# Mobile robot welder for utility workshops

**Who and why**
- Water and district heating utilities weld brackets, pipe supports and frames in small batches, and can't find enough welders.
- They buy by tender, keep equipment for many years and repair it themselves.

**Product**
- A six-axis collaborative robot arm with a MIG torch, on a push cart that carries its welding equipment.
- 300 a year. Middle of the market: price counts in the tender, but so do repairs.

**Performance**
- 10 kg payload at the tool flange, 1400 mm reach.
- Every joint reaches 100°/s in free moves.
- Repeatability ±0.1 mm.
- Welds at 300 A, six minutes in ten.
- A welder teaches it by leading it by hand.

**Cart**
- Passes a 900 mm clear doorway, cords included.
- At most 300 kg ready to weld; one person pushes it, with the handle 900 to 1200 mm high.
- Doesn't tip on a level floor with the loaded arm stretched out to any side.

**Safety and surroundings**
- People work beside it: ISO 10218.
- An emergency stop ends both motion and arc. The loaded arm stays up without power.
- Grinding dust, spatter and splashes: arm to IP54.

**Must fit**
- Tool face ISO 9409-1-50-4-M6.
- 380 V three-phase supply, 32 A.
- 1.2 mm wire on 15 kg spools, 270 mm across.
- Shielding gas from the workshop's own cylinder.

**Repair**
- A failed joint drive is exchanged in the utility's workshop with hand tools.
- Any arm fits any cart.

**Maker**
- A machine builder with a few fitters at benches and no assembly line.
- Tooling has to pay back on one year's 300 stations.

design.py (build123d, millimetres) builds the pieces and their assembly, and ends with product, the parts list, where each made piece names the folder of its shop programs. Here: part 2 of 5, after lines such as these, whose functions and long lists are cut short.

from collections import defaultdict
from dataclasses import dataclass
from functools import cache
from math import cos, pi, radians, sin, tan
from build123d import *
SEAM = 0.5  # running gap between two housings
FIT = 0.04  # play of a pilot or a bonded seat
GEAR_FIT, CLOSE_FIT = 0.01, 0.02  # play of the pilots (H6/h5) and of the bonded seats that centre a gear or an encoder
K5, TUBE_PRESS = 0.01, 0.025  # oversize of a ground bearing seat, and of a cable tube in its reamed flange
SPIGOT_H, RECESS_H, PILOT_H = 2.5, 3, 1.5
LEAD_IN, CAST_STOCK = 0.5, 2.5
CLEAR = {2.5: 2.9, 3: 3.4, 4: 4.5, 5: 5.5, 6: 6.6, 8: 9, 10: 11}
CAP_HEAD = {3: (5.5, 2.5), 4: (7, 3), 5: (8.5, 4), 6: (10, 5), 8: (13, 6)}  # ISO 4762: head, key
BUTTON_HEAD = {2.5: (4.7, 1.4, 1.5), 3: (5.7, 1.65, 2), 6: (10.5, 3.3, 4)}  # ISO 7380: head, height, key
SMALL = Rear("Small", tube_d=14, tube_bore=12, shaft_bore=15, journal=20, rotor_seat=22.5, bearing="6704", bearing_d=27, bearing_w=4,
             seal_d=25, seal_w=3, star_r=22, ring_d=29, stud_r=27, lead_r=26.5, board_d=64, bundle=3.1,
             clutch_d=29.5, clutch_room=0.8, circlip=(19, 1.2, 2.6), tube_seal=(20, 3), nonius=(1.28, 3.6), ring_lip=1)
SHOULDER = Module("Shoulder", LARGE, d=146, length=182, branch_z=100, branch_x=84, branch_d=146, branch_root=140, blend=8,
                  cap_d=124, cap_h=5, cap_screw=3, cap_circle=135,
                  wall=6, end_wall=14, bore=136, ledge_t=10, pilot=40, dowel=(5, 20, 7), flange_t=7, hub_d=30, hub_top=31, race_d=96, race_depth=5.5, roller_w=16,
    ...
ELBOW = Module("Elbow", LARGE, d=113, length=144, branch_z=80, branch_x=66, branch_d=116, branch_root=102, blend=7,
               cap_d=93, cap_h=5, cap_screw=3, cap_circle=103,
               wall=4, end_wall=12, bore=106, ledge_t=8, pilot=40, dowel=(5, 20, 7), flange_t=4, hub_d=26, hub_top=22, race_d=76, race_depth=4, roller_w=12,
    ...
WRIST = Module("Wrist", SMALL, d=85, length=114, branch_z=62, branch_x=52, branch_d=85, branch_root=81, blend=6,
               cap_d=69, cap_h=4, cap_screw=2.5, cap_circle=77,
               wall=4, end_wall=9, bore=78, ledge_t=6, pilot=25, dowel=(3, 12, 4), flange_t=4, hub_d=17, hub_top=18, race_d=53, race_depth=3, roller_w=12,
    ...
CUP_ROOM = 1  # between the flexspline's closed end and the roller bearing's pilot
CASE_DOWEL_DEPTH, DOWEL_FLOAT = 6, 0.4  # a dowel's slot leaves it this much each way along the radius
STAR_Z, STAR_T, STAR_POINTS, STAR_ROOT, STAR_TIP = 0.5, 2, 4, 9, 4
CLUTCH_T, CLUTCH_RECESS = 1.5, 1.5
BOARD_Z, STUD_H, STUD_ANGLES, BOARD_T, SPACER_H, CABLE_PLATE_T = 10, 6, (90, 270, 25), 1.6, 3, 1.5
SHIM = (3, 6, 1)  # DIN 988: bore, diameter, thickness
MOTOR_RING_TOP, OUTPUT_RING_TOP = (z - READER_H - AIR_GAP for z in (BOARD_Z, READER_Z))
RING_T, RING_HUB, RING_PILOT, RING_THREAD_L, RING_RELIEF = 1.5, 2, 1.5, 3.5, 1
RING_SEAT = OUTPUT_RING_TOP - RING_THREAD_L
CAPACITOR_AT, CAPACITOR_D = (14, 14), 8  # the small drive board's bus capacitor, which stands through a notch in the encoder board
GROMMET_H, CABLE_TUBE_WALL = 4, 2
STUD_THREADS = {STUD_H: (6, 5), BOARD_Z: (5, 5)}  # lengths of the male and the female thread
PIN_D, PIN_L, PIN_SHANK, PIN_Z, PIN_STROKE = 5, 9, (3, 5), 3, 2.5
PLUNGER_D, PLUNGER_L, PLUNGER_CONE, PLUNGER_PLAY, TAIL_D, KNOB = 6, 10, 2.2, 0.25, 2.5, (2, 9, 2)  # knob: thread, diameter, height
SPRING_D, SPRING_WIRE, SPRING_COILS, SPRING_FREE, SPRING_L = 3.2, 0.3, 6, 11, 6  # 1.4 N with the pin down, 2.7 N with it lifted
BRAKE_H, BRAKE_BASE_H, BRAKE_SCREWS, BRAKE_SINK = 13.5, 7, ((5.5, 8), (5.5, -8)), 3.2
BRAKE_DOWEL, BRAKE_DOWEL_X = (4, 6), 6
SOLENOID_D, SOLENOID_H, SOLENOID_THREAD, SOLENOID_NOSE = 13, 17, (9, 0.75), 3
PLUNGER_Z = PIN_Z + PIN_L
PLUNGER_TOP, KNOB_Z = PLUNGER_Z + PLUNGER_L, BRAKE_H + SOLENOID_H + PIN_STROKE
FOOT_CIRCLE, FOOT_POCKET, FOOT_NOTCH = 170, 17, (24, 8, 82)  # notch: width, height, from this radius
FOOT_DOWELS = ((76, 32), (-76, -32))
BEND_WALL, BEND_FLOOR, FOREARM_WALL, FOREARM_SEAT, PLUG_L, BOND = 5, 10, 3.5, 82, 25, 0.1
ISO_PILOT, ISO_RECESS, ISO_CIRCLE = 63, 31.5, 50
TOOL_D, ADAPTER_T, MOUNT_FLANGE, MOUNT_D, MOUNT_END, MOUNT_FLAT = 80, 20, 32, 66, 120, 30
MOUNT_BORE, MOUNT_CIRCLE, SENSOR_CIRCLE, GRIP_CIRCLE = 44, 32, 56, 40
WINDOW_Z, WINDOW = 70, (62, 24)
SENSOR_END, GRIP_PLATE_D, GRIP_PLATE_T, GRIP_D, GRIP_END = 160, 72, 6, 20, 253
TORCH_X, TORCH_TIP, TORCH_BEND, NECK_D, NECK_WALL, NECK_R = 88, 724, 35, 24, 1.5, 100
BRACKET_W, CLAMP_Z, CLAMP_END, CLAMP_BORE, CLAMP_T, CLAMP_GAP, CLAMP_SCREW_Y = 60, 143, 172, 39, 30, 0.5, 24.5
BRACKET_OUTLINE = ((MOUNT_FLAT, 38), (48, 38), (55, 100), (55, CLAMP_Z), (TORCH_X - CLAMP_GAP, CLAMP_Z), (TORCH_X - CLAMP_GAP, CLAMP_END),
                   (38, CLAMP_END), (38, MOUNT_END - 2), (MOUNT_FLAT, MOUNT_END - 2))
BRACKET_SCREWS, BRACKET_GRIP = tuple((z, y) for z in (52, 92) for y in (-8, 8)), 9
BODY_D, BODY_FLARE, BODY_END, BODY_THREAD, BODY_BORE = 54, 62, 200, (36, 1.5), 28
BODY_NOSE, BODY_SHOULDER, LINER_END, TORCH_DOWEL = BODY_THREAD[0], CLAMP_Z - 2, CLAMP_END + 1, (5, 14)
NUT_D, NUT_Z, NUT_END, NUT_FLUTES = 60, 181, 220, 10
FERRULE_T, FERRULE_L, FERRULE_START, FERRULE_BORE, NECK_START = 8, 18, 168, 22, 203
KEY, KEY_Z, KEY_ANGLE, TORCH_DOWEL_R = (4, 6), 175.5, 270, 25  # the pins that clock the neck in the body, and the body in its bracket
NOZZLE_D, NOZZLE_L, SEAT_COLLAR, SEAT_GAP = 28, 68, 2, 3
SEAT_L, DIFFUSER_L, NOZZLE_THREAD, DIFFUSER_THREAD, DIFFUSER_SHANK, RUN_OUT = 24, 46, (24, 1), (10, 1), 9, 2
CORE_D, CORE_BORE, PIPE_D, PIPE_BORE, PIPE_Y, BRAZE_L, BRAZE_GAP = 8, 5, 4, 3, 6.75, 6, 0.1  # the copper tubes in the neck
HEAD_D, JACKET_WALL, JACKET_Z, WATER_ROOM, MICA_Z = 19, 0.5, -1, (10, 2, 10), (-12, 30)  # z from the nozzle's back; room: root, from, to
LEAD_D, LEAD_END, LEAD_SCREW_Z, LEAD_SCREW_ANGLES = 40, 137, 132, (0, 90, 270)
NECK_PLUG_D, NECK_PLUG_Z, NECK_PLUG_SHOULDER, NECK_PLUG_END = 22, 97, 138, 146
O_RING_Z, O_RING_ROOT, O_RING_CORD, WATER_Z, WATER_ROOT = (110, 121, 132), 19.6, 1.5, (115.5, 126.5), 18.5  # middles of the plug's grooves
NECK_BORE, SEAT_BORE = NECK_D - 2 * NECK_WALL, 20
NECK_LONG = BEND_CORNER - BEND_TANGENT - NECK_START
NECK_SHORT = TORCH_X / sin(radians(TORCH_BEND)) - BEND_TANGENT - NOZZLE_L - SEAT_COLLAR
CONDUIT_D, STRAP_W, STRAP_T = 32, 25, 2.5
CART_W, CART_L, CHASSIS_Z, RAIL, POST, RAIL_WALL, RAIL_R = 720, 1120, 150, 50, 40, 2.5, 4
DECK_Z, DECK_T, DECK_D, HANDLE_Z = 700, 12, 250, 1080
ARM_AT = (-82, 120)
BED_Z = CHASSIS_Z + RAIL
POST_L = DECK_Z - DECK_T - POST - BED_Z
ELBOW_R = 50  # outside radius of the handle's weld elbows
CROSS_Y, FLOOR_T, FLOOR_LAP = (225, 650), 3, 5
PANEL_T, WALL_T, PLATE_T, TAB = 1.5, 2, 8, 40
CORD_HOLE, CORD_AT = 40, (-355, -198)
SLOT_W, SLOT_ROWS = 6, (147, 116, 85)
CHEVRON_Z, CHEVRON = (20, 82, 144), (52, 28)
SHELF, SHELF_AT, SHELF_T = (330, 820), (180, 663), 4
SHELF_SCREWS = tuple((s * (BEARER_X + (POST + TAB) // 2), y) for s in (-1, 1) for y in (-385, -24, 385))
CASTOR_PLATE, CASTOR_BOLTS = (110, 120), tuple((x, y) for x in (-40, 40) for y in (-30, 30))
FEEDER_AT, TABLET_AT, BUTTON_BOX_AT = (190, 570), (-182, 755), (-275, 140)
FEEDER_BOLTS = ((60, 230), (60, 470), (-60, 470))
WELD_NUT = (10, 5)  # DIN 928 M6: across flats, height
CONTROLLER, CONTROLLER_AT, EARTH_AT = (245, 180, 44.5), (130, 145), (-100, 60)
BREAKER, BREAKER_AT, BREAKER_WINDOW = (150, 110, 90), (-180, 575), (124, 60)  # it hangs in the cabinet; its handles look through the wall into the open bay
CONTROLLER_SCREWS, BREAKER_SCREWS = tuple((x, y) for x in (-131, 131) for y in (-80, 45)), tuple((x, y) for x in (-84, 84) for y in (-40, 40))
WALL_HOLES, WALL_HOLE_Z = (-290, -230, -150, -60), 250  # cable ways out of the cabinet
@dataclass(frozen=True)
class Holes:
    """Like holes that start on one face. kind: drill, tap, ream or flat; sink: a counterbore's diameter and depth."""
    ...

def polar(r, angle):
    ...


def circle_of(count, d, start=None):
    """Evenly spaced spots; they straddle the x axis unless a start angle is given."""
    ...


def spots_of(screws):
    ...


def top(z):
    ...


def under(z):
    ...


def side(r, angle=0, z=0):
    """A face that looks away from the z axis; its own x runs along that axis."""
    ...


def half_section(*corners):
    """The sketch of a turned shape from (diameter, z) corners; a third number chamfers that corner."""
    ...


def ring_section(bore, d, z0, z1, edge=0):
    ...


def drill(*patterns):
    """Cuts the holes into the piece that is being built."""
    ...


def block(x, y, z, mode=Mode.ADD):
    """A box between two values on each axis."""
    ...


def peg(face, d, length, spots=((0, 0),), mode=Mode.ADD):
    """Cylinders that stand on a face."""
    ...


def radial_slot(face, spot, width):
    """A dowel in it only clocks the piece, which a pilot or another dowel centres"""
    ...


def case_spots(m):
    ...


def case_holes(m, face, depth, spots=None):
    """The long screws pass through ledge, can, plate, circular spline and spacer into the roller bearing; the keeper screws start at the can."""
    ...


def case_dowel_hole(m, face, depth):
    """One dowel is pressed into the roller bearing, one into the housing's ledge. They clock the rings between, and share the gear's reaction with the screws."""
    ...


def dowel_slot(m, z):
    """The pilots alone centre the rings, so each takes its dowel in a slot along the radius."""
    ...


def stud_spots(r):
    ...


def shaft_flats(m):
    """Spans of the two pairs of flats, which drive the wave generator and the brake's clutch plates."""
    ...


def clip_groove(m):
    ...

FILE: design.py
def rotor_shaft(m, stock=0):
    """Hardened where the seal runs; `stock` is what turning leaves on the journals for grinding."""
    r, end, shoulder = m.rear, m.deck + m.rear.shaft_end, m.front_bearing + m.rear.bearing_w
    journal = r.journal + K5 + 2 * stock
    with BuildPart() as part:
        revolve(half_section((r.shaft_bore, m.spline_z), (r.cam_seat - CLOSE_FIT, m.spline_z, 0.3), (r.cam_seat - CLOSE_FIT, m.spline_top), (journal, m.spline_top, 0.2), (journal, shoulder),
                             (r.rotor_seat + 1.5, shoulder, LEAD_IN), (r.rotor_seat + 1.5, m.stack_z), (r.rotor_seat - FIT, m.stack_z), (r.rotor_seat - FIT, m.rear_bearing, 0.3),
                             (journal, m.rear_bearing), (journal, m.deck - 3), (r.journal - FIT, m.deck - 2), (r.journal - FIT, end, 0.3), (r.shaft_bore, end)), Axis.Z)
        root, low, high = clip_groove(m)
        revolve(ring_section(root, r.rotor_seat, low, high), Axis.Z, mode=Mode.SUBTRACT)
        for span in shaft_flats(m):
            for y in ((r.flats / 2, r.journal), (-r.journal, -r.flats / 2)):
                block((-r.journal, r.journal), y, span, Mode.SUBTRACT)
    return part.part


def brake_star(r):
    """Turns on the rotor shaft between two sprung clutch plates. Caught by the pin, it slips at 3.8, 1.7 or 0.65 N m by the joint's size: about the joint's peak torque.
    Its ring is no wider than the plates, which keeps its own blow at full speed to 0.6 J, or 4 kN."""
    root = r.clutch_d / 2 - 1
    with BuildPart() as part:
        with BuildSketch() as outline:
            with PolarLocations(0, STAR_POINTS, 180 / STAR_POINTS):
                Polygon((root, -STAR_ROOT / 2), (r.star_r, -STAR_TIP / 2), (r.star_r, STAR_TIP / 2), (root, STAR_ROOT / 2), align=None)
            Circle(r.clutch_d / 2)
            fillet(outline.vertices().filter_by(lambda v: abs(v.Y) > 0.01), 1)
            Circle(r.journal / 2 + 0.1, mode=Mode.SUBTRACT)
        extrude(amount=STAR_T)
    return part.part


def clutch_plate(r):
    with BuildPart() as part:
        with BuildSketch() as bore:
            Circle(r.journal / 2 + 0.1)
            Rectangle(r.journal + 1, r.flats + 0.2, mode=Mode.INTERSECT)
        with BuildSketch() as disc:
            Circle(r.clutch_d / 2)
            add(bore.sketch, mode=Mode.SUBTRACT)
        extrude(disc.sketch, amount=CLUTCH_T)
    return part.part


BRAKE_HOLES = [Holes("solenoid", top(BRAKE_H), ((0, 0),), SOLENOID_THREAD[0], SOLENOID_NOSE + 0.2, "tap", fine=SOLENOID_THREAD[1]),
               Holes("pin guide", top(BRAKE_H), ((0, 0),), PIN_D, BRAKE_H - PIN_Z + 1, "ream")]
BRAKE_SCREW_HOLES = Holes("bracket screws", top(BRAKE_BASE_H), BRAKE_SCREWS, CLEAR[3], BRAKE_BASE_H + 0.5, sink=(6, BRAKE_SINK))
BRAKE_DOWEL_HOLE = Holes("bracket dowel", under(0), ((BRAKE_DOWEL_X, 0),), BRAKE_DOWEL[0], BRAKE_DOWEL[1] / 2, "ream")
BRAKE_X, BRAKE_W, BRAKE_RELIEF, BRAKE_CORNER, BRAKE_BOSS = (-6, 9.5), 24, 3, 3.5, 11.8


def make_brake_bracket():
    """Reaches over the star's points and guides the pin down to 0.5 mm above them, so that it is borne at any depth; a dowel passes the blow to the motor can."""
    with BuildPart() as part:
        block(BRAKE_X, (-BRAKE_W / 2, BRAKE_W / 2), (0, BRAKE_BASE_H))
        fillet(part.edges().filter_by(Axis.Z), BRAKE_CORNER)
        peg(top(BRAKE_BASE_H), BRAKE_BOSS, BRAKE_H - BRAKE_BASE_H)
        block((BRAKE_X[0], BRAKE_RELIEF), (-BRAKE_W, BRAKE_W), (0, PIN_Z), Mode.SUBTRACT)
        drill(*BRAKE_HOLES, BRAKE_SCREW_HOLES, BRAKE_DOWEL_HOLE)
    return part.part


def brake_pin(stock=0):
    """Hardened and ground to slide in the bracket. Its shank only takes the plunger's pull."""
    d, (shank, length) = PIN_D - CLOSE_FIT + 2 * stock, PIN_SHANK
    with BuildPart() as part:
        revolve(half_section((0, 0), (d, 0, 0.3 + stock), (d, PIN_L), (shank - BOND, PIN_L), (shank - BOND, PIN_L + length, 0.3), (0, PIN_L + length)), Axis.Z)
    return part.part


def make_brake_pin():
    return brake_pin()


def make_brake_spring():
    with BuildPart() as part:
        revolve(ring_section(SPRING_D - 2 * SPRING_WIRE, SPRING_D, 0, SPRING_L), Axis.Z)
    return part.part


def drive_board(r):
    """Notched for the solenoid on one side, and for the motor leads and the bus on the other."""
    with BuildPart() as part:
        with BuildSketch():
            Circle(r.board_d / 2)
            Circle(r.tube_d / 2 + 1, mode=Mode.SUBTRACT)
            with Locations((-r.pin_r - 15, 0)):
                SlotCenterToCenter(30, SOLENOID_D + 2, mode=Mode.SUBTRACT)
            with Locations((r.lead_r + 16, 0)):
                SlotCenterToCenter(30, 13, mode=Mode.SUBTRACT)
            with Locations(*stud_spots(r)):
                Circle(1.6, mode=Mode.SUBTRACT)
        extrude(amount=BOARD_T)
    return part.part


def bridge(r, hub, bore, width, thickness):
    """A bar from stud to stud across the joint's axis."""
    with BuildPart() as part:
        with BuildSketch() as sketch:
            Circle(hub / 2)
            SlotCenterToCenter(2 * r.stud_r, width, rotation=90)
            fillet(sketch.vertices().filter_by(lambda v: abs(abs(v.X) - width / 2) < 0.01 and abs(v.Y) < hub / 2), 2)
            Circle(bore / 2, mode=Mode.SUBTRACT)
            with Locations(*stud_spots(r)[:2]):
                Circle(1.6, mode=Mode.SUBTRACT)
        extrude(amount=thickness)
    return part.part


def encoder_board(r):
    with BuildPart() as part:
        add(bridge(r, r.ring_d + 11, r.tube_bore + 1, 10, BOARD_T))
        peg(top(0), SOLENOID_D + 2, BOARD_T, ((-r.pin_r, 0),), Mode.SUBTRACT)
        if r is SMALL:
            peg(top(0), CAPACITOR_D + 2, BOARD_T, (CAPACITOR_AT,), Mode.SUBTRACT)
    return part.part


def cable_plate(r):
    return bridge(r, r.tube_bore + 6, r.tube_bore, 8, CABLE_PLATE_T)


# ================================================================ Inside a joint, bought parts
def cup_threads(m):
    return Holes("flexspline screws", top(m.roller_top), spots_of(m.cup_screws), m.cup_screws[1], m.roller_w, "tap")


def case_threads(m):
    return Holes("case screws", top(m.roller_top), case_spots(m), m.case_screws[1], m.roller_w, "tap")


def output_sink(m):
    return CAP_HEAD[m.out_screws[1]][0] + 0.5, m.roller_top - (m.out_screws[2] - {SHOULDER: 13.5, ELBOW: 9.5, WRIST: 8.5}[m])


def roller_inner(m):
    mid, roller = m.flange_t + m.roller_w / 2, m.race_depth
    with BuildPart() as part:
        revolve(half_section((m.hub_d, m.flange_t, LEAD_IN), (m.race_d, m.flange_t), (m.race_d, mid - roller), (m.race_d + 2 * roller, mid), (m.race_d, mid + roller),
                             (m.race_d, m.roller_top), (m.hub_d, m.roller_top)), Axis.Z)
        drill(cup_threads(m), Holes("output screws", top(m.roller_top), spots_of(m.out_screws), CLEAR[m.out_screws[1]], m.roller_w, sink=output_sink(m)))
        d, length, sunk = m.dowel
        extrude(radial_slot(top(m.flange_t), (m.out_screws[3] / 2, 0), d + FIT), amount=length - sunk - m.flange_t + 1, mode=Mode.SUBTRACT)
    return part.part


def roller_outer(m):
    """Its skirt holds the output seal, and its pilot stands round the flexspline."""
    mid, roller, bore, pilot_top, skirt = m.flange_t + m.roller_w / 2, m.race_depth, m.race_d + 0.1, m.roller_top + PILOT_H, 2 * SEAM
    with BuildPart() as part:
        revolve(half_section((bore, m.flange_t), (m.seal_seat, m.flange_t), (m.seal_seat, skirt, LEAD_IN), (m.bore - FIT, skirt, LEAD_IN), (m.bore - FIT, m.roller_top, LEAD_IN),
                             (m.spline_d - GEAR_FIT, m.roller_top), (m.spline_d - GEAR_FIT, pilot_top, 0.3), (bore, pilot_top), (bore, mid + roller), (bore + 2 * roller, mid),
                             (bore, mid - roller)), Axis.Z)
        peg(top(m.roller_top), m.cup_d + 2 * CUP_ROOM, PILOT_H, mode=Mode.SUBTRACT)
        drill(case_threads(m), case_dowel_hole(m, top(m.roller_top), CASE_DOWEL_DEPTH + 0.5))
    return part.part


def flexspline(m):
    z, wall = m.roller_top, 0.6
    with BuildPart() as part:
        revolve(half_section((m.hub_d, z, 0.3), (m.boss_d, z), (m.boss_d, z + 1), (m.cup_d, z + 1, 1), (m.cup_d, m.spline_z), (m.cup_d + 1, m.spline_z), (m.cup_d + 1, m.spline_top),
                             (m.cup_d - 2 * wall, m.spline_top), (m.cup_d - 2 * wall, z + 1 + wall, 0.7), (m.boss_d, z + 1 + wall), (m.boss_d, z + m.boss_t), (m.hub_d, z + m.boss_t)), Axis.Z)
        drill(Holes("flexspline screws", top(z + m.boss_t), spots_of(m.cup_screws), CLEAR[m.cup_screws[1]], m.boss_t))
    return part.part


def circular_spline(m):
    """The rigid ring, which has two teeth more than the cup, with its mounting flange."""
    low, high, pilot = m.spline_z + PILOT_H, m.spline_top - PILOT_H, m.spline_d - GEAR_FIT
    with BuildPart() as part:
        revolve(half_section((m.cup_d + 1.3, m.spline_z, 0.3), (pilot, m.spline_z, 0.3), (pilot, low), (m.bore - 0.4, low), (m.bore - 0.4, high), (pilot, high),
                             (pilot, m.spline_top, 0.3), (m.cup_d + 1.3, m.spline_top)), Axis.Z)
        drill(case_holes(m, top(high), m.spline_w))
        extrude(dowel_slot(m, low), amount=high - low, mode=Mode.SUBTRACT)
    return part.part


def wave_generator(m):
    r, d, (seat, width) = m.rear, m.cup_d - 1.4, m.rear.tube_seal
    hub, floor = r.journal + 4, m.spline_z - 1  # the hub reaches into the cup and holds the inner seal
    with BuildPart() as part:
        revolve(half_section((seat, floor - width, 0.3), (hub, floor - width, 0.3), (hub, m.spline_z), (d, m.spline_z, 0.25), (d, m.spline_top, 0.25), (r.cam_seat, m.spline_top, 0.25),
                             (r.cam_seat, m.spline_z - 0.2), (r.shaft_bore + 1, m.spline_z - 0.2), (r.shaft_bore + 1, floor), (seat, floor)), Axis.Z)
        for z in (m.spline_z, m.spline_top - 1):
            revolve(ring_section(0.8 * d, 0.95 * d, z, z + 1), Axis.Z, mode=Mode.SUBTRACT)
        for y in ((r.flats / 2 + 0.05, r.journal / 2), (-r.journal / 2, -r.flats / 2 - 0.05)):
            block((-r.journal / 3, r.journal / 3), y, (m.spline_z + 0.5, m.spline_top - 1.5))
    return part.part


def stator(m):
    """Eighteen slots, with a coil's end turns standing out of each end of each tooth."""
    bore, slots = m.rotor_d + 1, 18
    reach = (m.stator_d - bore) / 2 - 4
    with BuildPart() as part:
        with BuildSketch(top(m.stack_z)):
            Circle((m.stator_d - FIT) / 2)
            Circle(bore / 2, mode=Mode.SUBTRACT)
            with PolarLocations(bore / 2, slots, 180 / slots):
                Rectangle(3, 1, mode=Mode.SUBTRACT)
        extrude(amount=m.stack_l)
        with BuildSketch(top(m.stack_z - m.overhang)):
            with PolarLocations(bore / 2 + 2 + reach / 2, slots):
                Rectangle(reach, round(bore * 0.17, 1))
        extrude(amount=m.stack_l + 2 * m.overhang)
    return part.part


def rotor(m):
    """Sixteen magnets on a steel yoke."""
    with BuildPart() as part:
        with BuildSketch(top(m.stack_z)):
            Circle(m.rotor_d / 2)
            Circle(m.rear.rotor_seat / 2, mode=Mode.SUBTRACT)
            with PolarLocations(m.rotor_d / 2, 16):
                Rectangle(4, 1, mode=Mode.SUBTRACT)
        extrude(amount=m.stack_l)
        chamfer(part.edges().filter_by(GeomType.CIRCLE).sort_by(SortBy.RADIUS)[:2], LEAD_IN)
    return part.part


def ball_inner(r):
    with BuildPart() as part:
        revolve(ring_section(r.journal, r.rotor_seat - 0.2, 0, r.bearing_w, 0.3), Axis.Z)
    return part.part


def ball_outer(r):
    """Outer ring, with the balls and seals that stand back from its faces."""
    inner, lip, w = r.rotor_seat - 0.1, r.bearing_d - (r.rotor_seat - r.journal), r.bearing_w
    with BuildPart() as part:
        revolve(half_section((inner, 0.3), (lip, 0.3), (lip, 0), (r.bearing_d, 0, 0.3), (r.bearing_d, w, 0.3), (lip, w), (lip, w - 0.3), (inner, w - 0.3)), Axis.Z)
    return part.part


def lip_seal(shaft, d, w):
    heel = (shaft + d) / 2
    with BuildPart() as part:
        revolve(half_section((shaft + 1, 0), (d, 0), (d, w, 0.3), (heel + 0.6, w), (heel + 0.6, 1), (heel - 0.4, 1), (shaft + 1, w - 0.6), (shaft - 0.2, w - 0.8)), Axis.Z)
    return part.part


def output_seal(m):
    return lip_seal(m.flange_d, m.seal_seat, m.flange_t - 1)


def shaft_seal(r):
    return lip_seal(r.journal, r.seal_d, r.seal_w)


def tube_seal(r):
    return lip_seal(r.tube_d, *r.tube_seal)


def clutch_spring(m):
    r, t = m.rear, m.clutch_spring[0]
    bore, low, land = r.journal + 0.4, -0.2, 1
    with BuildPart() as part:
        revolve(half_section((bore, r.clutch_room - t), (r.ring_d - land, low), (r.ring_d, low), (r.ring_d, low + t), (bore + land, r.clutch_room), (bore, r.clutch_room)), Axis.Z)
    return part.part


def circlip(r):
    groove, t, width = r.circlip
    with BuildPart() as part:
        with BuildSketch():
            Circle(groove / 2 + width)
            with Locations(*((groove / 2 + width - 0.5, y) for y in (-3, 3))):
                Circle(2)
                Circle(1, mode=Mode.SUBTRACT)
            Circle(groove / 2, mode=Mode.SUBTRACT)
            Rectangle(groove, 2.4, align=(Align.MIN, Align.CENTER), mode=Mode.SUBTRACT)
        extrude(amount=t)
    return part.part


def wave_spring(r):
    with BuildPart() as part:
        revolve(ring_section(r.bearing_d - 3.5, r.bearing_d - 0.9, -0.2, 1), Axis.Z)
    return part.part


def motor_encoder_ring(r):
    """A magnetised two-track disc, bonded on the shaft's end against the circlip."""
    with BuildPart() as part:
        revolve(half_section((r.journal, r.clip_top, 0.3), (r.ring_d, r.clip_top), (r.ring_d, MOTOR_RING_TOP), (r.journal, MOTOR_RING_TOP)), Axis.Z)
        if r.ring_lip:
            revolve(ring_section(r.shaft_bore, r.ring_d, MOTOR_RING_TOP - r.ring_lip, MOTOR_RING_TOP), Axis.Z)
    return part.part


def output_encoder_ring(r):
    """Its hub centres on the cable tube and is screwed against the tube's shoulder by a pin driver; taken off, it frees the drive board."""
    hub, foot, disc, nose = r.tube_d + 2 * RING_HUB, RING_SEAT - RING_PILOT, OUTPUT_RING_TOP - RING_T, r.ring_thread[0]
    with BuildPart() as part:
        revolve(half_section((r.tube_d, foot, 0.3), (hub, foot), (hub, disc), (r.ring_d, disc), (r.ring_d, OUTPUT_RING_TOP), (nose, OUTPUT_RING_TOP), (nose, RING_SEAT),
                             (r.tube_d, RING_SEAT)), Axis.Z)
        peg(top(OUTPUT_RING_TOP), 1.2, -RING_T, circle_of(2, r.tube_d + 1.5), Mode.SUBTRACT)
    return part.part


def grommet(hole, bundle):
    with BuildPart() as part:
        revolve(ring_section(bundle, hole + 0.3, 0, GROMMET_H, 0.4), Axis.Z)
    return part.part


def make_solenoid():
    """Its plunger has more play than the pin, so no side load reaches it."""
    bore, guide, pocket = PLUNGER_D + PLUNGER_PLAY, TAIL_D + PLUNGER_PLAY, SPRING_D + 0.2
    nose, back, seat = BRAKE_H - SOLENOID_NOSE, BRAKE_H + SOLENOID_H, PLUNGER_TOP + SPRING_L
    with BuildPart() as part:
        revolve(half_section((bore, nose), (SOLENOID_THREAD[0], nose), (SOLENOID_THREAD[0], BRAKE_H), (SOLENOID_D, BRAKE_H), (SOLENOID_D, back, LEAD_IN), (guide, back),
                             (guide, seat), (pocket, seat), (pocket, PLUNGER_TOP), (PLUNGER_D, PLUNGER_TOP - PLUNGER_CONE), (bore, PLUNGER_TOP - PLUNGER_CONE)), Axis.Z)
    return part.part


def make_solenoid_plunger():
    """Soft iron. A brass facing on its cone keeps it from sticking to the core, and its stainless tail runs out through the solenoid's back."""
    (shank, depth), end = PIN_SHANK, KNOB_Z + KNOB[2]
    with BuildPart() as part:
        revolve(half_section((0, PLUNGER_Z + depth + 0.5), (shank, PLUNGER_Z + depth + 0.5), (shank, PLUNGER_Z, 0.2), (PLUNGER_D, PLUNGER_Z, 0.2), (PLUNGER_D, PLUNGER_TOP - PLUNGER_CONE),
                             (SPRING_D + 0.2, PLUNGER_TOP), (TAIL_D, PLUNGER_TOP), (TAIL_D, KNOB_Z), (KNOB[0], KNOB_Z), (KNOB[0], end, 0.2), (0, end)), Axis.Z)
    return part.part


def make_release_knob():
    """With the cap off, it lifts the pin by hand. It also ends the pin's fall."""
    with BuildPart() as part:
        revolve(ring_section(*KNOB[:2], 0, KNOB[2]), Axis.Z)
    return part.part

# ================================================================ Standard parts
def cap_screw(d, length):
    head, key = CAP_HEAD[d]
    with BuildPart() as part:
        revolve(half_section((0, -length), (d, -length, 0.1 * d), (d, 0), (head, 0), (head, d, 0.1 * d), (0, d)), Axis.Z)
        with BuildSketch(top(d)):
            RegularPolygon(key / 2, 6, major_radius=False)
        extrude(amount=-0.55 * d, mode=Mode.SUBTRACT)
    return part.part


def button_screw(d, length):
    head, height, key = BUTTON_HEAD[d]
    with BuildPart() as part:
        with BuildSketch(Plane.XZ):
            with BuildLine():
                shank = Polyline((0.62 * key, height), (0, height), (0, -length), (0.4 * d, -length), (d / 2, 0.1 * d - length), (d / 2, 0), (head / 2, 0), (head / 2, 0.15 * height))
                RadiusArc(shank @ 0, shank @ 1, 0.4 * head)
            make_face()
        revolve(axis=Axis.Z)
        with BuildSketch(top(height)):
            RegularPolygon(key / 2, 6, major_radius=False)
        extrude(amount=-0.6 * height, mode=Mode.SUBTRACT)
    return part.part


def make_lock_nut_m4():
    with BuildPart() as part:
        with BuildSketch():
            RegularPolygon(3.5, 6, major_radius=False)
        extrude(amount=5)
        revolve(half_section((4, 0), (8.2, 0, 0.5), (8.2, 3.2, 0.5), (6.6, 3.2), (6.6, 5, 0.5), (4, 5)), Axis.Z, mode=Mode.INTERSECT)
    return part.part


def make_weld_nut_m6():
    flats, height = WELD_NUT
    with BuildPart() as part:
        with BuildSketch():
            Rectangle(flats, flats)
            Circle(3, mode=Mode.SUBTRACT)
        extrude(amount=-height)
    return part.part


def dowel(d, length):
    with BuildPart() as part:
        revolve(ring_section(0, d, 0, length, 0.1 * d), Axis.Z)
    return part.part


def washer(bore, d, thickness):
    with BuildPart() as part:
        revolve(ring_section(bore, d, 0, thickness), Axis.Z)
    return part.part


def stud(height):
    male, female = STUD_THREADS[height]
    with BuildPart() as part:
        with BuildSketch():
            RegularPolygon(2.5, 6, major_radius=False)
        extrude(amount=height)
        peg(top(0), 3, -male)
        peg(top(height), 3, -female, mode=Mode.SUBTRACT)
    return part.part


def make_stud():
    return stud(STUD_H)


def make_long_stud():
    return stud(BOARD_Z)


def make_encoder_shim():
    """Sets the output encoder's air gap: the ring's height over the drive board is gauged, and the pack under each stud made up from 0.1 to 1.9 mm in tenths."""
    return washer(SHIM[0] + 0.1, *SHIM[1:])


def make_spacer():
    with BuildPart() as part:
        revolve(ring_section(3.2, 5, 0, SPACER_H), Axis.Z)
    return part.part


def make_teach_button():
    with BuildPart() as part:
        revolve(half_section((0, -12), (10, -12), (10, -7), (12, -7), (12, 0), (14, 0), (14, 1.8, 0.6), (9, 1.8), (9, 1), (8, 1), (8, 2, 0.3), (0, 2)), Axis.Z)
    return part.part


def panel_socket(d, collar, nose):
    """A round socket that screws into a wall; z = 0 is its seat."""
    with BuildPart() as part:
        revolve(half_section((0, -9), (d, -9, LEAD_IN), (d, 0), (collar, 0), (collar, 3, LEAD_IN), (d, 3), (d, 3 + nose, LEAD_IN), (0, 3 + nose)), Axis.Z)
    return part.part


def angled_plug(d, body, nose, height, reach):
    """Goes over a socket's nose; the cable leaves along y."""
    with BuildPart() as part:
        revolve(half_section((d + 0.05, 3), (body + 1, 3, LEAD_IN), (body + 1, 3 + nose), (body, 3 + nose), (body, height + body / 2, body / 5), (0, height + body / 2),
                             (0, 3 + nose), (d + 0.05, 3 + nose)), Axis.Z)
        with Locations(side(0, 90, height)):
            Cone(0.42 * body, 0.32 * body, reach, align=(Align.CENTER, Align.CENTER, Align.MIN))
    return part.part


# ================================================================ Tool
WASHER_T = 1.6
ADAPTER_HOLES = [Holes("flange screws", top(ADAPTER_T), circle_of(4, ISO_CIRCLE), CLEAR[6], ADAPTER_T + 0.5, sink=(13, 11 + WASHER_T)),
                 Holes("mount screws", top(ADAPTER_T), circle_of(4, MOUNT_CIRCLE, 0), 5, 15, "tap"),
                 Holes("dowel", top(ADAPTER_T), (polar(ISO_CIRCLE / 2, 90),), 6, ADAPTER_T + 1, "ream"),
                 Holes("mount dowel", top(ADAPTER_T), (polar(ISO_CIRCLE / 2, 270),), 5, 6, "ream")]


def make_adapter_plate():
    """All its screws clamp metal on metal, and earth mount, sensor and grip through the arm. Spigot for ISO 9409-1-50-4-M6."""
    with BuildPart() as part:
        revolve(half_section((0, -4), (ISO_RECESS - 0.1, -4, LEAD_IN), (ISO_RECESS - 0.1, 0), (TOOL_D, 0, 1), (TOOL_D, ADAPTER_T, LEAD_IN), (20, ADAPTER_T, LEAD_IN),
                             (20, ADAPTER_T - RECESS_H), (0, ADAPTER_T - RECESS_H)), Axis.Z)
        drill(*ADAPTER_HOLES)
    return part.part


MOUNT_FLANGE_HOLES = Holes("mount screws", under(ADAPTER_T), circle_of(4, MOUNT_CIRCLE, 0), CLEAR[5], MOUNT_FLANGE - ADAPTER_T + 0.5)
MOUNT_DOWEL_HOLE = Holes("mount dowel", under(ADAPTER_T), (polar(ISO_CIRCLE / 2, 90),), 5, 6.5, "ream")
MOUNT_END_HOLES = Holes("sensor screws", top(MOUNT_END), circle_of(4, SENSOR_CIRCLE), 4, 10, "tap")
MOUNT_FLAT_HOLES = Holes("bracket screws", side(MOUNT_FLAT), BRACKET_SCREWS, 6, 13.5, "tap")


def mount_blank():
    with BuildPart() as part:
        revolve(half_section((0, ADAPTER_T - SPIGOT_H), (19.9, ADAPTER_T - SPIGOT_H, LEAD_IN), (19.9, ADAPTER_T), (TOOL_D, ADAPTER_T, LEAD_IN), (TOOL_D, MOUNT_FLANGE, 1),
                             (MOUNT_D, MOUNT_FLANGE), (MOUNT_D, MOUNT_END, LEAD_IN), (MOUNT_BORE, MOUNT_END, LEAD_IN), (MOUNT_BORE, MOUNT_FLANGE), (0, MOUNT_FLANGE)), Axis.Z)
    return part.part


def make_tool_mount():
    with BuildPart() as part:
        add(mount_blank())
        with BuildSketch(side(0, 90, WINDOW_Z)):
            SlotOverall(*WINDOW)
        extrude(amount=MOUNT_D, both=True, mode=Mode.SUBTRACT)
        block((MOUNT_FLAT, MOUNT_D), (-MOUNT_D, MOUNT_D), (BRACKET_OUTLINE[0][1], MOUNT_END), Mode.SUBTRACT)
        drill(MOUNT_FLANGE_HOLES, MOUNT_DOWEL_HOLE, MOUNT_END_HOLES, MOUNT_FLAT_HOLES)
    return part.part


SENSOR_THREADS = Holes("grip screws", top(SENSOR_END), circle_of(4, GRIP_CIRCLE, 0), 4, 10, "tap")
SENSOR_SINK, SENSOR_LEAD = 28, side(MOUNT_D / 2 + 10, 100, 137)


def make_force_sensor():
    with BuildPart() as part:
        revolve(half_section((0, MOUNT_END - 2), (MOUNT_BORE - 0.1, MOUNT_END - 2, LEAD_IN), (MOUNT_BORE - 0.1, MOUNT_END), (MOUNT_D, MOUNT_END, LEAD_IN), (MOUNT_D, SENSOR_END - 2, LEAD_IN),
                             (47, SENSOR_END - 2), (47, SENSOR_END), (0, SENSOR_END)), Axis.Z)
        peg(SENSOR_LEAD, 9, -12)
        drill(SENSOR_THREADS, Holes("sensor screws", top(SENSOR_END), circle_of(4, SENSOR_CIRCLE), CLEAR[4], SENSOR_END - MOUNT_END, sink=(7.6, SENSOR_SINK)))
    return part.part


GRIP_PLATE_HOLES = [Holes("grip screws", top(GRIP_PLATE_T), circle_of(4, GRIP_CIRCLE, 0), CLEAR[4], GRIP_PLATE_T + 0.5, sink=(7.5, 2)),
                    Holes("grip", under(0), ((0, 0),), CLEAR[6], GRIP_PLATE_T + 0.5, sink=(11, 3.5))]


def make_grip_plate():
    with BuildPart() as part:
        revolve(ring_section(0, GRIP_PLATE_D, 0, GRIP_PLATE_T, 1), Axis.Z)
        drill(*GRIP_PLATE_HOLES)
    return part.part


GRIP_THREAD = Holes("screw", under(0), ((0, 0),), 6, 10, "tap")


def make_teaching_grip():
    """The operator leads the arm by this stub, through the force sensor."""
    length = GRIP_END - SENSOR_END - GRIP_PLATE_T
    with BuildPart() as part:
        revolve(half_section((0, 0), (GRIP_D, 0, 0.3), (GRIP_D, length, 2), (0, length)), Axis.Z)
        drill(GRIP_THREAD)
        revolve(ring_section(GRIP_D - 2, GRIP_D + 2, length - 9, length - 7.5), Axis.Z, mode=Mode.SUBTRACT)
    return part.part


CLAMP_SPOTS = tuple((z, y) for z in (CLAMP_Z + 8, CLAMP_END - 8) for y in (-CLAMP_SCREW_Y, CLAMP_SCREW_Y))
BRACKET_HOLES = [Holes("bracket screws", side(55), BRACKET_SCREWS, CLEAR[6], 55.5 - MOUNT_FLAT, sink=(11, 55 - MOUNT_FLAT - BRACKET_GRIP)),
                 Holes("clamp screws", side(TORCH_X - CLAMP_GAP), CLAMP_SPOTS, 5, 12, "tap")]
BRACKET_DOWEL_HOLE = Holes("torch dowel", top(CLAMP_END), ((TORCH_X - TORCH_DOWEL_R, 0),), TORCH_DOWEL[0], CLAMP_END - CLAMP_Z + 1, "ream")
CLAMP_HOLES = Holes("clamp screws", side(TORCH_X + CLAMP_T), CLAMP_SPOTS, CLEAR[5], CLAMP_T, sink=(9, 10.5))
BRACKET_SIDE = side(BRACKET_W / 2, 90)
BRACKET_SIDE_HOLES = [Holes("accessory thread", BRACKET_SIDE, (spot,), d, 10, "tap") for spot, d in (((54, 39), 8), ((130, 43), 4))]
CLAMP_SIDE_HOLE = Holes("accessory thread", BRACKET_SIDE, (((CLAMP_Z + CLAMP_END) / 2, TORCH_X + 8),), 5, 8, "tap", (9, 1.8))


def make_torch_bracket():
    with BuildPart() as part:
        with BuildSketch(Plane.XZ):
            Polygon(*BRACKET_OUTLINE, align=None)
        extrude(amount=BRACKET_W / 2, both=True)
        peg(top(CLAMP_Z), CLAMP_BORE, CLAMP_END - CLAMP_Z, ((TORCH_X, 0),), Mode.SUBTRACT)
        drill(*BRACKET_HOLES, BRACKET_DOWEL_HOLE, *BRACKET_SIDE_HOLES)
    return part.part


def make_torch_clamp():
    """Stands a millimetre off the bracket, so that its screws squeeze the torch. At 3 N m they press the liner with 11 MPa."""
    with BuildPart() as part:
        block((TORCH_X + CLAMP_GAP, TORCH_X + CLAMP_T), (-BRACKET_W / 2, BRACKET_W / 2), (CLAMP_Z, CLAMP_END))
        peg(top(CLAMP_Z), CLAMP_BORE, CLAMP_END - CLAMP_Z, ((TORCH_X, 0),), Mode.SUBTRACT)
        drill(CLAMP_HOLES, CLAMP_SIDE_HOLE)
    return part.part


LINER_HOLE = Holes("torch dowel", under(BODY_SHOULDER), ((-TORCH_DOWEL_R, 0),), CLEAR[TORCH_DOWEL[0]], CLAMP_Z - BODY_SHOULDER + 0.5)


def make_clamp_liner():
    """Bonded on the torch body. It keeps welding current out of grip, sensor and arm: no screw, metal pin or cable crosses it"""
    bore = BODY_NOSE + BOND
    with BuildPart() as part:
        revolve(half_section((bore, BODY_SHOULDER, 0.3), (BODY_FLARE, BODY_SHOULDER), (BODY_FLARE, CLAMP_Z), (CLAMP_BORE, CLAMP_Z), (CLAMP_BORE, LINER_END, 0.3), (bore, LINER_END)), Axis.Z)
        drill(LINER_HOLE)
    return part.part


def make_ceramic_dowel():
    return dowel(TORCH_DOWEL[0] - CLOSE_FIT, TORCH_DOWEL[1])


SWITCH_Z, SWITCH_BOX, SWITCH_ANGLE, SWITCH_LEAD = 77, (52, 40, 38), 80, -15
KEY_HOLE = Holes("neck key", side(BODY_NOSE / 2, KEY_ANGLE, KEY_Z), ((0, 0),), *KEY, "ream")
BODY_HOLES = [Holes("switch screw", side(BODY_D / 2, SWITCH_ANGLE, SWITCH_Z), ((0, 0),), 4, 9, "tap"),
              Holes("switch leads", side(BODY_D / 2, SWITCH_ANGLE, SWITCH_Z), ((SWITCH_LEAD, 0),), 8, 9),
              Holes("torch dowel", top(BODY_SHOULDER), ((-TORCH_DOWEL_R, 0),), TORCH_DOWEL[0], 6, "ream"), KEY_HOLE]
LEAD_SCREW_HOLES = [Holes("lead screw", side(BODY_FLARE / 2, angle, LEAD_SCREW_Z), ((0, 0),), CLEAR[4], 12, sink=(7.6, 4)) for angle in LEAD_SCREW_ANGLES]


def torch_body_blank():
    with BuildPart() as part:
        revolve(half_section((LEAD_D, 0, LEAD_IN), (46, 0, 1), (BODY_D, 22), (BODY_D, 116), (BODY_FLARE, 126), (BODY_FLARE, BODY_SHOULDER, LEAD_IN), (BODY_NOSE, BODY_SHOULDER),
                             (BODY_NOSE, BODY_END, 1), (BODY_BORE, BODY_END, LEAD_IN), (BODY_BORE, LEAD_END), (LEAD_D, LEAD_END)), Axis.Z)
        revolve(ring_section(BODY_D - 1.5, BODY_D + 2, 42, 43.5), Axis.Z, mode=Mode.SUBTRACT)
        revolve(ring_section(BODY_NOSE - 1, BODY_NOSE + 2, BODY_SHOULDER, BODY_SHOULDER + 1.5), Axis.Z, mode=Mode.SUBTRACT)
    return part.part


def make_torch_body():
    with BuildPart() as part:
        add(torch_body_blank())
        drill(*BODY_HOLES, *LEAD_SCREW_HOLES)
    return part.part


LEAD_THREADS = [Holes("lead screw", side(LEAD_D / 2, angle, LEAD_SCREW_Z), ((0, 0),), 4, 6, "tap") for angle in LEAD_SCREW_ANGLES]
LEAD_WATER_R, LEAD_WATER_ANGLES, LEAD_POCKET = 13.5, (0, 180), ((11, LEAD_D), (-5, 5), (36, 84))


def make_lead_socket():
    """The torch lead's own end: a brass socket in an insulating shell. Its contact band passes the current to the neck's plug; wire and gas
    run through its middle, the water beside them, and the inching pair comes out in a pocket"""
    d = LEAD_D - 0.1
    with BuildPart() as part:
        revolve(half_section((CORE_BORE, 0), (d, 0, 1), (d, LEAD_END, 1), (NECK_PLUG_D, LEAD_END, 1), (NECK_PLUG_D, NECK_PLUG_Z - 0.3), (CORE_BORE, NECK_PLUG_Z - 0.3)), Axis.Z)
        for angle, z in zip(LEAD_WATER_ANGLES, WATER_Z):
            peg(top(0), PIPE_BORE, z + 2, (polar(LEAD_WATER_R, angle),), Mode.SUBTRACT)
            peg(side(0, angle, z), PIPE_BORE + 0.5, LEAD_WATER_R + 2, mode=Mode.SUBTRACT)
        with Locations(Rot(0, 0, SWITCH_ANGLE)):
            block(*LEAD_POCKET, Mode.SUBTRACT)
        drill(*LEAD_THREADS)
    return part.part


def make_inching_switch():
    """The black box on the torch body; it feeds wire without an arc."""
    length, width, out = SWITCH_BOX
    with BuildPart() as part:
        block((16, out), (-width / 2, width / 2), (-length / 2, length / 2))
        fillet(part.edges().filter_by(Axis.Z).group_by(Axis.X)[-1], 4)
        Cylinder(BODY_D / 2, length, mode=Mode.SUBTRACT)
        peg(side(out), 9, 1.5, ((15, 0),))
        drill(Holes("screw", side(out), ((0, 0),), CLEAR[4], 12, sink=(7.6, 6)))
    return part.part


KEYWAY_W, KEYWAY_FLOOR, KEYWAY_END = KEY[0] + CLOSE_FIT, BODY_NOSE / 2 - KEY[1] - 0.3, KEY_Z + 2


def make_neck_ferrule():
    """Its keyway slides over a pin in the torch body, so that the neck's bend always points the same way"""
    with BuildPart() as part:
        revolve(half_section((FERRULE_BORE, FERRULE_START), (BODY_BORE - FIT, FERRULE_START, LEAD_IN), (BODY_BORE - FIT, BODY_END), (33.5, BODY_END, 0.3), (33.5, BODY_END + FERRULE_T, LEAD_IN),
                             (28, BODY_END + FERRULE_T), (28, BODY_END + FERRULE_L, LEAD_IN), (NECK_D + BRAZE_GAP, BODY_END + FERRULE_L, 0.3), (NECK_D + BRAZE_GAP, NECK_START - 0.3),
                             (FERRULE_BORE, NECK_START - 0.3)), Axis.Z)
        with BuildSketch(side(KEYWAY_FLOOR, KEY_ANGLE, FERRULE_START)):
            SlotCenterToCenter(2 * (KEYWAY_END - FERRULE_START), KEYWAY_W)
        extrude(amount=KEY[1], mode=Mode.SUBTRACT)
    return part.part


PLUG_GROOVES = [*((O_RING_ROOT, z - 1, z + 1) for z in O_RING_Z), *((WATER_ROOT, z - 2, z + 2) for z in WATER_Z)]
PLUG_WAYS = [Holes("water way", top(NECK_PLUG_END), (polar(PIPE_Y, angle),), PIPE_BORE, NECK_PLUG_END - z + 1.6, sink=(PIPE_D + BRAZE_GAP, BRAZE_L)) for angle, z in zip((90, 270), WATER_Z)]
PLUG_PORTS = [Holes("water port", side(WATER_ROOT / 2, angle, z), ((0, 0),), PIPE_BORE - 0.2, WATER_ROOT / 2 - PIPE_Y) for angle, z in zip((90, 270), WATER_Z)]


def neck_plug_blank():
    d, socket, floor = NECK_PLUG_D - FIT, CORE_D + BRAZE_GAP, NECK_PLUG_END - BRAZE_L
    with BuildPart() as part:
        revolve(half_section((CORE_BORE, NECK_PLUG_Z), (d, NECK_PLUG_Z, 1), (d, NECK_PLUG_SHOULDER), (HEAD_D, NECK_PLUG_SHOULDER), (HEAD_D, NECK_PLUG_END, 0.2),
                             (socket, NECK_PLUG_END), (socket, floor), (CORE_BORE, floor)), Axis.Z)
        for root, z0, z1 in PLUG_GROOVES:
            revolve(ring_section(root, NECK_D, z0, z1), Axis.Z, mode=Mode.SUBTRACT)
    return part.part


def make_neck_plug():
    """Takes current, gas and water from the lead's socket into the neck's three tubes; a groove for the flow and one for the return lie between its O-rings"""
    with BuildPart() as part:
        add(neck_plug_blank())
        drill(*PLUG_WAYS, *PLUG_PORTS)
    return part.part


def make_plug_o_ring():
    with BuildPart() as part:
        Torus((O_RING_ROOT + NECK_PLUG_D) / 4, O_RING_CORD / 2)
    return part.part


def make_plug_insulator():
    """Carries the live plug on the ferrule"""
    bore, d, end = HEAD_D + BOND, BODY_BORE - 4.5, FERRULE_START + 12
    with BuildPart() as part:
        revolve(half_section((bore, NECK_PLUG_SHOULDER, 0.3), (d, NECK_PLUG_SHOULDER, 0.3), (d, FERRULE_START), (FERRULE_BORE - BOND, FERRULE_START), (FERRULE_BORE - BOND, end, 0.3), (bore, end)), Axis.Z)
    return part.part


NUT_FLUTE, NUT_BAND = 8, 10


def torch_nut_blank():
    seat = BODY_END + FERRULE_T
    with BuildPart() as part:
        revolve(half_section((BODY_THREAD[0], NUT_Z, LEAD_IN), (NUT_D, NUT_Z, 2), (NUT_D, NUT_END, 4), (28.5, NUT_END, LEAD_IN), (28.5, seat, LEAD_IN), (BODY_THREAD[0], seat)), Axis.Z)
    return part.part


def make_torch_nut():
    """The red collar: it draws the neck's ferrule against the torch body."""
    with BuildPart() as part:
        add(torch_nut_blank())
        peg(top(NUT_Z + NUT_BAND), NUT_FLUTE, NUT_END - NUT_Z, circle_of(NUT_FLUTES, NUT_D + 3), Mode.SUBTRACT)
    return part.part


NECK_END = Pos(-NECK_R, 0, NECK_LONG) * Rot(0, -TORCH_BEND, 0) * Pos(NECK_R, 0, NECK_SHORT)


def swan_neck(d, bore, before=0, after=0):
    """A tube along the neck's line: a long straight, the bend and a short straight."""
    with BuildSketch() as ring:
        Circle(d / 2)
        Circle(bore / 2, mode=Mode.SUBTRACT)
    with BuildPart() as part:
        extrude(Pos(0, 0, NECK_LONG) * ring.sketch, amount=-NECK_LONG - before)
        revolve(Pos(0, 0, NECK_LONG) * ring.sketch, Axis((-NECK_R, 0, NECK_LONG), (0, -1, 0)), TORCH_BEND)
        extrude(NECK_END * Pos(0, 0, -NECK_SHORT) * ring.sketch, amount=NECK_SHORT + after)
    return part.part


def make_torch_neck():
    return swan_neck(NECK_D, NECK_BORE, after=-SEAT_GAP)


CORE_BACK = NECK_START - NECK_PLUG_END + BRAZE_L  # how far the copper tubes stand out behind the neck


def make_torch_core():
    """Copper tube: current in its wall, wire and gas in its bore"""
    return swan_neck(CORE_D, CORE_BORE, CORE_BACK)


def make_water_pipe():
    return swan_neck(PIPE_D, PIPE_BORE, CORE_BACK)


def make_neck_sleeve():
    """Insulates the three live tubes from the neck"""
    return swan_neck(HEAD_D - 0.2, 2 * PIPE_Y + PIPE_D, CORE_BACK - BRAZE_L, -BRAZE_L)


HEAD_BACK = -SEAT_COLLAR - BRAZE_L
HEAD_WAYS = Holes("water ways", under(HEAD_BACK), circle_of(2, 2 * PIPE_Y), PIPE_BORE, WATER_ROOM[1] - HEAD_BACK + 0.5, sink=(PIPE_D + BRAZE_GAP, BRAZE_L))
HEAD_THREAD = Holes("diffuser", top(SEAT_L), ((0, 0),), DIFFUSER_THREAD[0], DIFFUSER_SHANK + 1.5, "tap", fine=DIFFUSER_THREAD[1])


def torch_head_blank():
    land, socket, (root, low, high) = HEAD_D - 2 * JACKET_WALL - BRAZE_GAP, CORE_D + BRAZE_GAP, WATER_ROOM
    with BuildPart() as part:
        revolve(half_section((socket, HEAD_BACK), (HEAD_D, HEAD_BACK, 0.2), (HEAD_D, JACKET_Z), (land, JACKET_Z), (land, low), (root, low), (root, high), (land, high), (land, SEAT_L, 0.3),
                             (CORE_BORE, SEAT_L), (CORE_BORE, -SEAT_COLLAR), (socket, -SEAT_COLLAR)), Axis.Z)
    return part.part


def make_torch_head():
    """Brazed to the three tubes. The water runs round its groove, 5 mm behind the diffuser and inside the nozzle's seat"""
    with BuildPart() as part:
        add(torch_head_blank())
        drill(HEAD_WAYS, HEAD_THREAD)
    return part.part


JACKET_SPAN = (JACKET_Z + 0.3, SEAT_L - LEAD_IN)


def make_water_jacket():
    with BuildPart() as part:
        revolve(ring_section(HEAD_D - 2 * JACKET_WALL, HEAD_D, *JACKET_SPAN), Axis.Z)
    return part.part


def make_head_insulator():
    """Moulded mica. It carries the nozzle's seat clear of the live head, and its collar parts that seat from the neck's outer tube.
    Under the seat it is thin enough to pass the nozzle's heat to the water"""
    (back, front), bore, spigot, seat, collar = MICA_Z, HEAD_D + FIT, NECK_BORE - FIT, SEAT_BORE - FIT, -SEAT_COLLAR - SEAT_GAP
    with BuildPart() as part:
        revolve(half_section((bore, back), (spigot, back), (spigot, collar), (NOZZLE_D, collar, LEAD_IN), (NOZZLE_D, -SEAT_COLLAR), (seat, -SEAT_COLLAR), (seat, front), (bore, front)), Axis.Z)
    return part.part


SEAT_RELIEF = (NOZZLE_THREAD[0] - 1.5, SEAT_COLLAR, SEAT_COLLAR + RUN_OUT)


def make_nozzle_seat():
    """The nozzle screws onto it. It touches no other metal."""
    end, outer, (root, low, high) = SEAT_COLLAR + SEAT_L, NOZZLE_THREAD[0], SEAT_RELIEF
    with BuildPart() as part:
        revolve(half_section((SEAT_BORE, 0), (NOZZLE_D + 1, 0, 0.3), (NOZZLE_D + 1, SEAT_COLLAR, 0.3), (outer, SEAT_COLLAR), (outer, end, LEAD_IN), (SEAT_BORE, end, 0.3)), Axis.Z)
        revolve(ring_section(root, NOZZLE_D, low, high), Axis.Z, mode=Mode.SUBTRACT)
    return part.part


TIP_THREAD, DIFFUSER_D, DIFFUSER_COLLAR, DIFFUSER_FLATS = 10, 12, (15, 6), 13
DIFFUSER_RELIEF = (DIFFUSER_THREAD[0] - 1.5, SEAT_L - RUN_OUT, SEAT_L)
GAS_HOLES = [Holes("gas", side(DIFFUSER_D / 2, angle, SEAT_L + 9), ((0, 0),), 2, 4.5) for angle in (0, 90, 180, 270)]


def make_gas_diffuser():
    """Holds the contact tip. A 13 mm spanner draws its collar against the head, which passes current and heat"""
    (collar, height), shank, back, (root, low, high) = DIFFUSER_COLLAR, DIFFUSER_THREAD[0], SEAT_L - DIFFUSER_SHANK, DIFFUSER_RELIEF
    with BuildPart() as part:
        revolve(half_section((CORE_BORE, back), (shank, back, LEAD_IN), (shank, low), (root, low), (root, high), (collar, high), (collar, high + height), (DIFFUSER_D, high + height),
                             (DIFFUSER_D, DIFFUSER_L, LEAD_IN), (6, DIFFUSER_L), (6, DIFFUSER_L - TIP_THREAD), (CORE_BORE, DIFFUSER_L - TIP_THREAD)), Axis.Z)
        for y in ((DIFFUSER_FLATS / 2, collar), (-collar, -DIFFUSER_FLATS / 2)):
            block((-collar, collar), y, (high, high + height), Mode.SUBTRACT)
        drill(*GAS_HOLES)
    return part.part


def make_contact_tip():
    with BuildPart() as part:
        revolve(half_section((1.4, -7), (6, -7, LEAD_IN), (6, 0), (8, 0), (8, 14), (5, 21), (1.4, 21)), Axis.Z)
    return part.part


NOZZLE_BORE, NOZZLE_CONE, NOZZLE_MOUTH, NOZZLE_MINOR = 21, 48, 16, NOZZLE_THREAD[0] - NOZZLE_THREAD[1]
GUARD_BORE, GUARD_Z = 18, 31
NOZZLE_INSIDE = ((NOZZLE_MINOR, GUARD_Z - 2), (NOZZLE_BORE, GUARD_Z), (NOZZLE_BORE, NOZZLE_CONE), (NOZZLE_MOUTH, NOZZLE_L))


def make_gas_nozzle():
    with BuildPart() as part:
        revolve(half_section((NOZZLE_THREAD[0], 0), (NOZZLE_D, 0, LEAD_IN), (NOZZLE_D, 30), (NOZZLE_D - 2, 32), (NOZZLE_D - 2, NOZZLE_CONE), (NOZZLE_MOUTH + 3, NOZZLE_L),
                             *NOZZLE_INSIDE[::-1], (NOZZLE_MINOR, SEAT_L + RUN_OUT), (NOZZLE_THREAD[0], SEAT_L + RUN_OUT)), Axis.Z)
    return part.part


def make_spatter_guard():
    """Lines the nozzle round the live diffuser"""
    with BuildPart() as part:
        revolve(ring_section(GUARD_BORE, NOZZLE_BORE - BOND, GUARD_Z, NOZZLE_CONE, 0.3), Axis.Z)
    return part.part


def strap(bore_low, bore_high):
    with BuildPart() as part:
        revolve(half_section((bore_low, -STRAP_W / 2), (bore_low + 2 * STRAP_T, -STRAP_W / 2), (bore_low + 2 * STRAP_T, STRAP_W / 2), (bore_high, STRAP_W / 2)), Axis.Z)
    return part.part


SADDLE_T, HOLDER_WALL = 4, 6


def conduit_holder(reach):
    """A ring round the conduit, in two halves with a screw through each pair of ears."""
    with BuildPart() as part:
        with BuildSketch():
            with Locations((reach, 0)):
                Circle(CONDUIT_D / 2 + HOLDER_WALL)
                RectangleRounded(12, CONDUIT_D + 28, 3)
                Circle(CONDUIT_D / 2 + 1, mode=Mode.SUBTRACT)
        extrude(amount=10, both=True)
        peg(side(reach + 6), 5.5, 2.5, tuple((0, s * (CONDUIT_D / 2 + 8.2)) for s in (-1, 1)))
    return part.part


def holder_swivel(tube_d, reach):
    """A saddle on the strap, and the knuckle that carries the ring, with its clamping screw."""
    saddle, ring = tube_d / 2 + STRAP_T, CONDUIT_D / 2 + HOLDER_WALL
    screw = Plane(((saddle + SADDLE_T + reach - ring) / 2, 0, 0), z_dir=(0, 1, 0))
    with BuildPart() as part:
        block((saddle - SADDLE_T, saddle + SADDLE_T), (-15, 15), (-10, 10))
        block((saddle, reach - ring + 3), (-8, 8), (-10, 10))
        peg(top(-20), 2 * saddle, 40, mode=Mode.SUBTRACT)
        peg(top(-20), 2 * ring, 40, ((reach, 0),), Mode.SUBTRACT)
        peg(screw.offset(-11), 7, 22)
        with BuildSketch(screw.offset(-11), screw.offset(8.5)):
            RegularPolygon(2, 6)
        extrude(amount=2.5, mode=Mode.SUBTRACT)
    return part.part


# ================================================================ Cart
def box_section(size):
    with BuildSketch() as sketch:
        RectangleRounded(size, size, RAIL_R)
        RectangleRounded(size - 2 * RAIL_WALL, size - 2 * RAIL_WALL, RAIL_R - RAIL_WALL, mode=Mode.SUBTRACT)
    return sketch.sketch


def vent_hole(size, length):
    """Lets hot air out of a tube that is welded shut"""
    return Holes("vent", side(size / 2, 180, length / 2), ((0, 0),), 4, RAIL_WALL + 1)


def square_tube(size, length, mitred=False):
    """Along z from 0; a mitred tube is longest on its +x side."""
    with BuildPart() as part:
        extrude(box_section(size), amount=length)
        if mitred:
            split(bisect_by=Plane((size / 2, 0, 0), z_dir=(1, 0, 1)))
            split(bisect_by=Plane((size / 2, 0, length), z_dir=(1, 0, -1)))
        drill(vent_hole(size, length))
    return part.part


TUBES = {"side rail": (RAIL, CART_L, True), "end rail": (RAIL, CART_W, True), "cross member": (RAIL, CART_W - 2 * RAIL), "post": (POST, POST_L),
         "deck rail": (POST, CART_W, True), "deck end rail": (POST, DECK_D, True), "handle upright": (POST, HANDLE_Z - ELBOW_R - BED_Z),
         "handle bar": (POST, CART_W - 2 * ELBOW_R), "rear rail": (POST, CART_W - 2 * POST), "shelf bearer": (POST, CART_L - POST - DECK_D)}


def make_handle_elbow():
    with BuildPart() as part:
        revolve(Pos(ELBOW_R - POST / 2, 0) * box_section(POST), -Axis.Y, 90)
    return part.part


DECK_HOLES = [Holes("foot bolts", top(DECK_T), tuple((ARM_AT[0] + x, ARM_AT[1] + y) for x, y in circle_of(4, FOOT_CIRCLE)), 8, DECK_T + 3, "tap"),
              Holes("foot dowels", top(DECK_T), tuple((ARM_AT[0] + x, ARM_AT[1] + y) for x, y in FOOT_DOWELS), 8, 8, "ream")]


def make_deck():
    with BuildPart() as part:
        with BuildSketch():
            RectangleRounded(CART_W, DECK_D, RAIL_R, align=(Align.CENTER, Align.MIN))
        extrude(amount=DECK_T)
        drill(*DECK_HOLES)
    return part.part


def shifted(spots, by):
    return tuple((x + by[0], y + by[1]) for x, y in spots)


FLOOR_HOLES = [Holes("controls and earth", top(FLOOR_T), (*shifted(CONTROLLER_SCREWS, CONTROLLER_AT), EARTH_AT), CLEAR[4], FLOOR_T + 0.5)]


def make_floor():
    edge = 2 * (RAIL - RAIL_R - FLOOR_LAP)
    with BuildPart() as part:
        with BuildSketch():
            with Locations((0, CART_L / 2)):
                RectangleRounded(CART_W - edge, CART_L - edge, 5)
        extrude(amount=FLOOR_T)
        drill(*FLOOR_HOLES)
    return part.part


CASTOR_HOLES = [Holes("castor bolts", top(DECK_T), CASTOR_BOLTS, 8, DECK_T + 3, "tap")]
TAB_HOLES = [Holes("panel screw", top(PLATE_T), ((0, 0),), 6, PLATE_T + 2.5, "tap")]
SHELF_HOLES = [Holes("shelf screws", top(SHELF_T), SHELF_SCREWS, 7, SHELF_T + 1),
               Holes("feeder bolts", top(SHELF_T), shifted(FEEDER_BOLTS, (FEEDER_AT[0] - SHELF_AT[0], FEEDER_AT[1] - SHELF_AT[1])), 7, SHELF_T + 1)]


def plate(size, thickness, corner, holes=()):
    with BuildPart() as part:
        with BuildSketch():
            RectangleRounded(*size, corner)
        extrude(amount=thickness)
        drill(*holes)
    return part.part


def vented_panel(size, screws, slots, cord=False):
    """Rows of five, four and five slots above and below the name plate."""
    length, pitch = slots
    with BuildPart() as part:
        with BuildSketch():
            RectangleRounded(*size, 8)
            for y, count in zip(SLOT_ROWS, (5, 4, 5)):
                with GridLocations(pitch, 2 * y, count, 2):
                    SlotOverall(length, SLOT_W, mode=Mode.SUBTRACT)
            with Locations(*screws):
                Circle(3.5, mode=Mode.SUBTRACT)
            if cord:
                with Locations(CORD_AT):
                    Circle(CORD_HOLE / 2, mode=Mode.SUBTRACT)
        extrude(amount=PANEL_T)
    return part.part


def make_chevron_panel():
    half, rise = CHEVRON
    with BuildPart() as part:
        with BuildSketch():
            Rectangle(DECK_D - 2 * POST, POST_L)
            with PolarLocations(0, 2), Locations(*((0, z) for z in CHEVRON_Z)):
                Polygon((0, 0), (half, rise), (half, rise + SLOT_W), (0, SLOT_W), (-half, rise + SLOT_W), (-half, rise), align=None, mode=Mode.SUBTRACT)
        extrude(amount=WALL_T)
    return part.part

def make_cabinet_wall():
    with BuildPart() as part:
        with BuildSketch():
            Rectangle(CART_W - 2 * POST, POST_L - FLOOR_T, align=(Align.CENTER, Align.MIN))
            with Locations(*((x, WALL_HOLE_Z - BED_Z - FLOOR_T) for x in WALL_HOLES)):
                Circle(CORD_HOLE / 2, mode=Mode.SUBTRACT)
            with Locations((BREAKER_AT[0], BREAKER_AT[1] - BED_Z - FLOOR_T)):
                RectangleRounded(*BREAKER_WINDOW, 2, mode=Mode.SUBTRACT)
                with Locations(*BREAKER_SCREWS):
                    Circle(CLEAR[4] / 2, mode=Mode.SUBTRACT)
        extrude(amount=WALL_T)
    return part.part
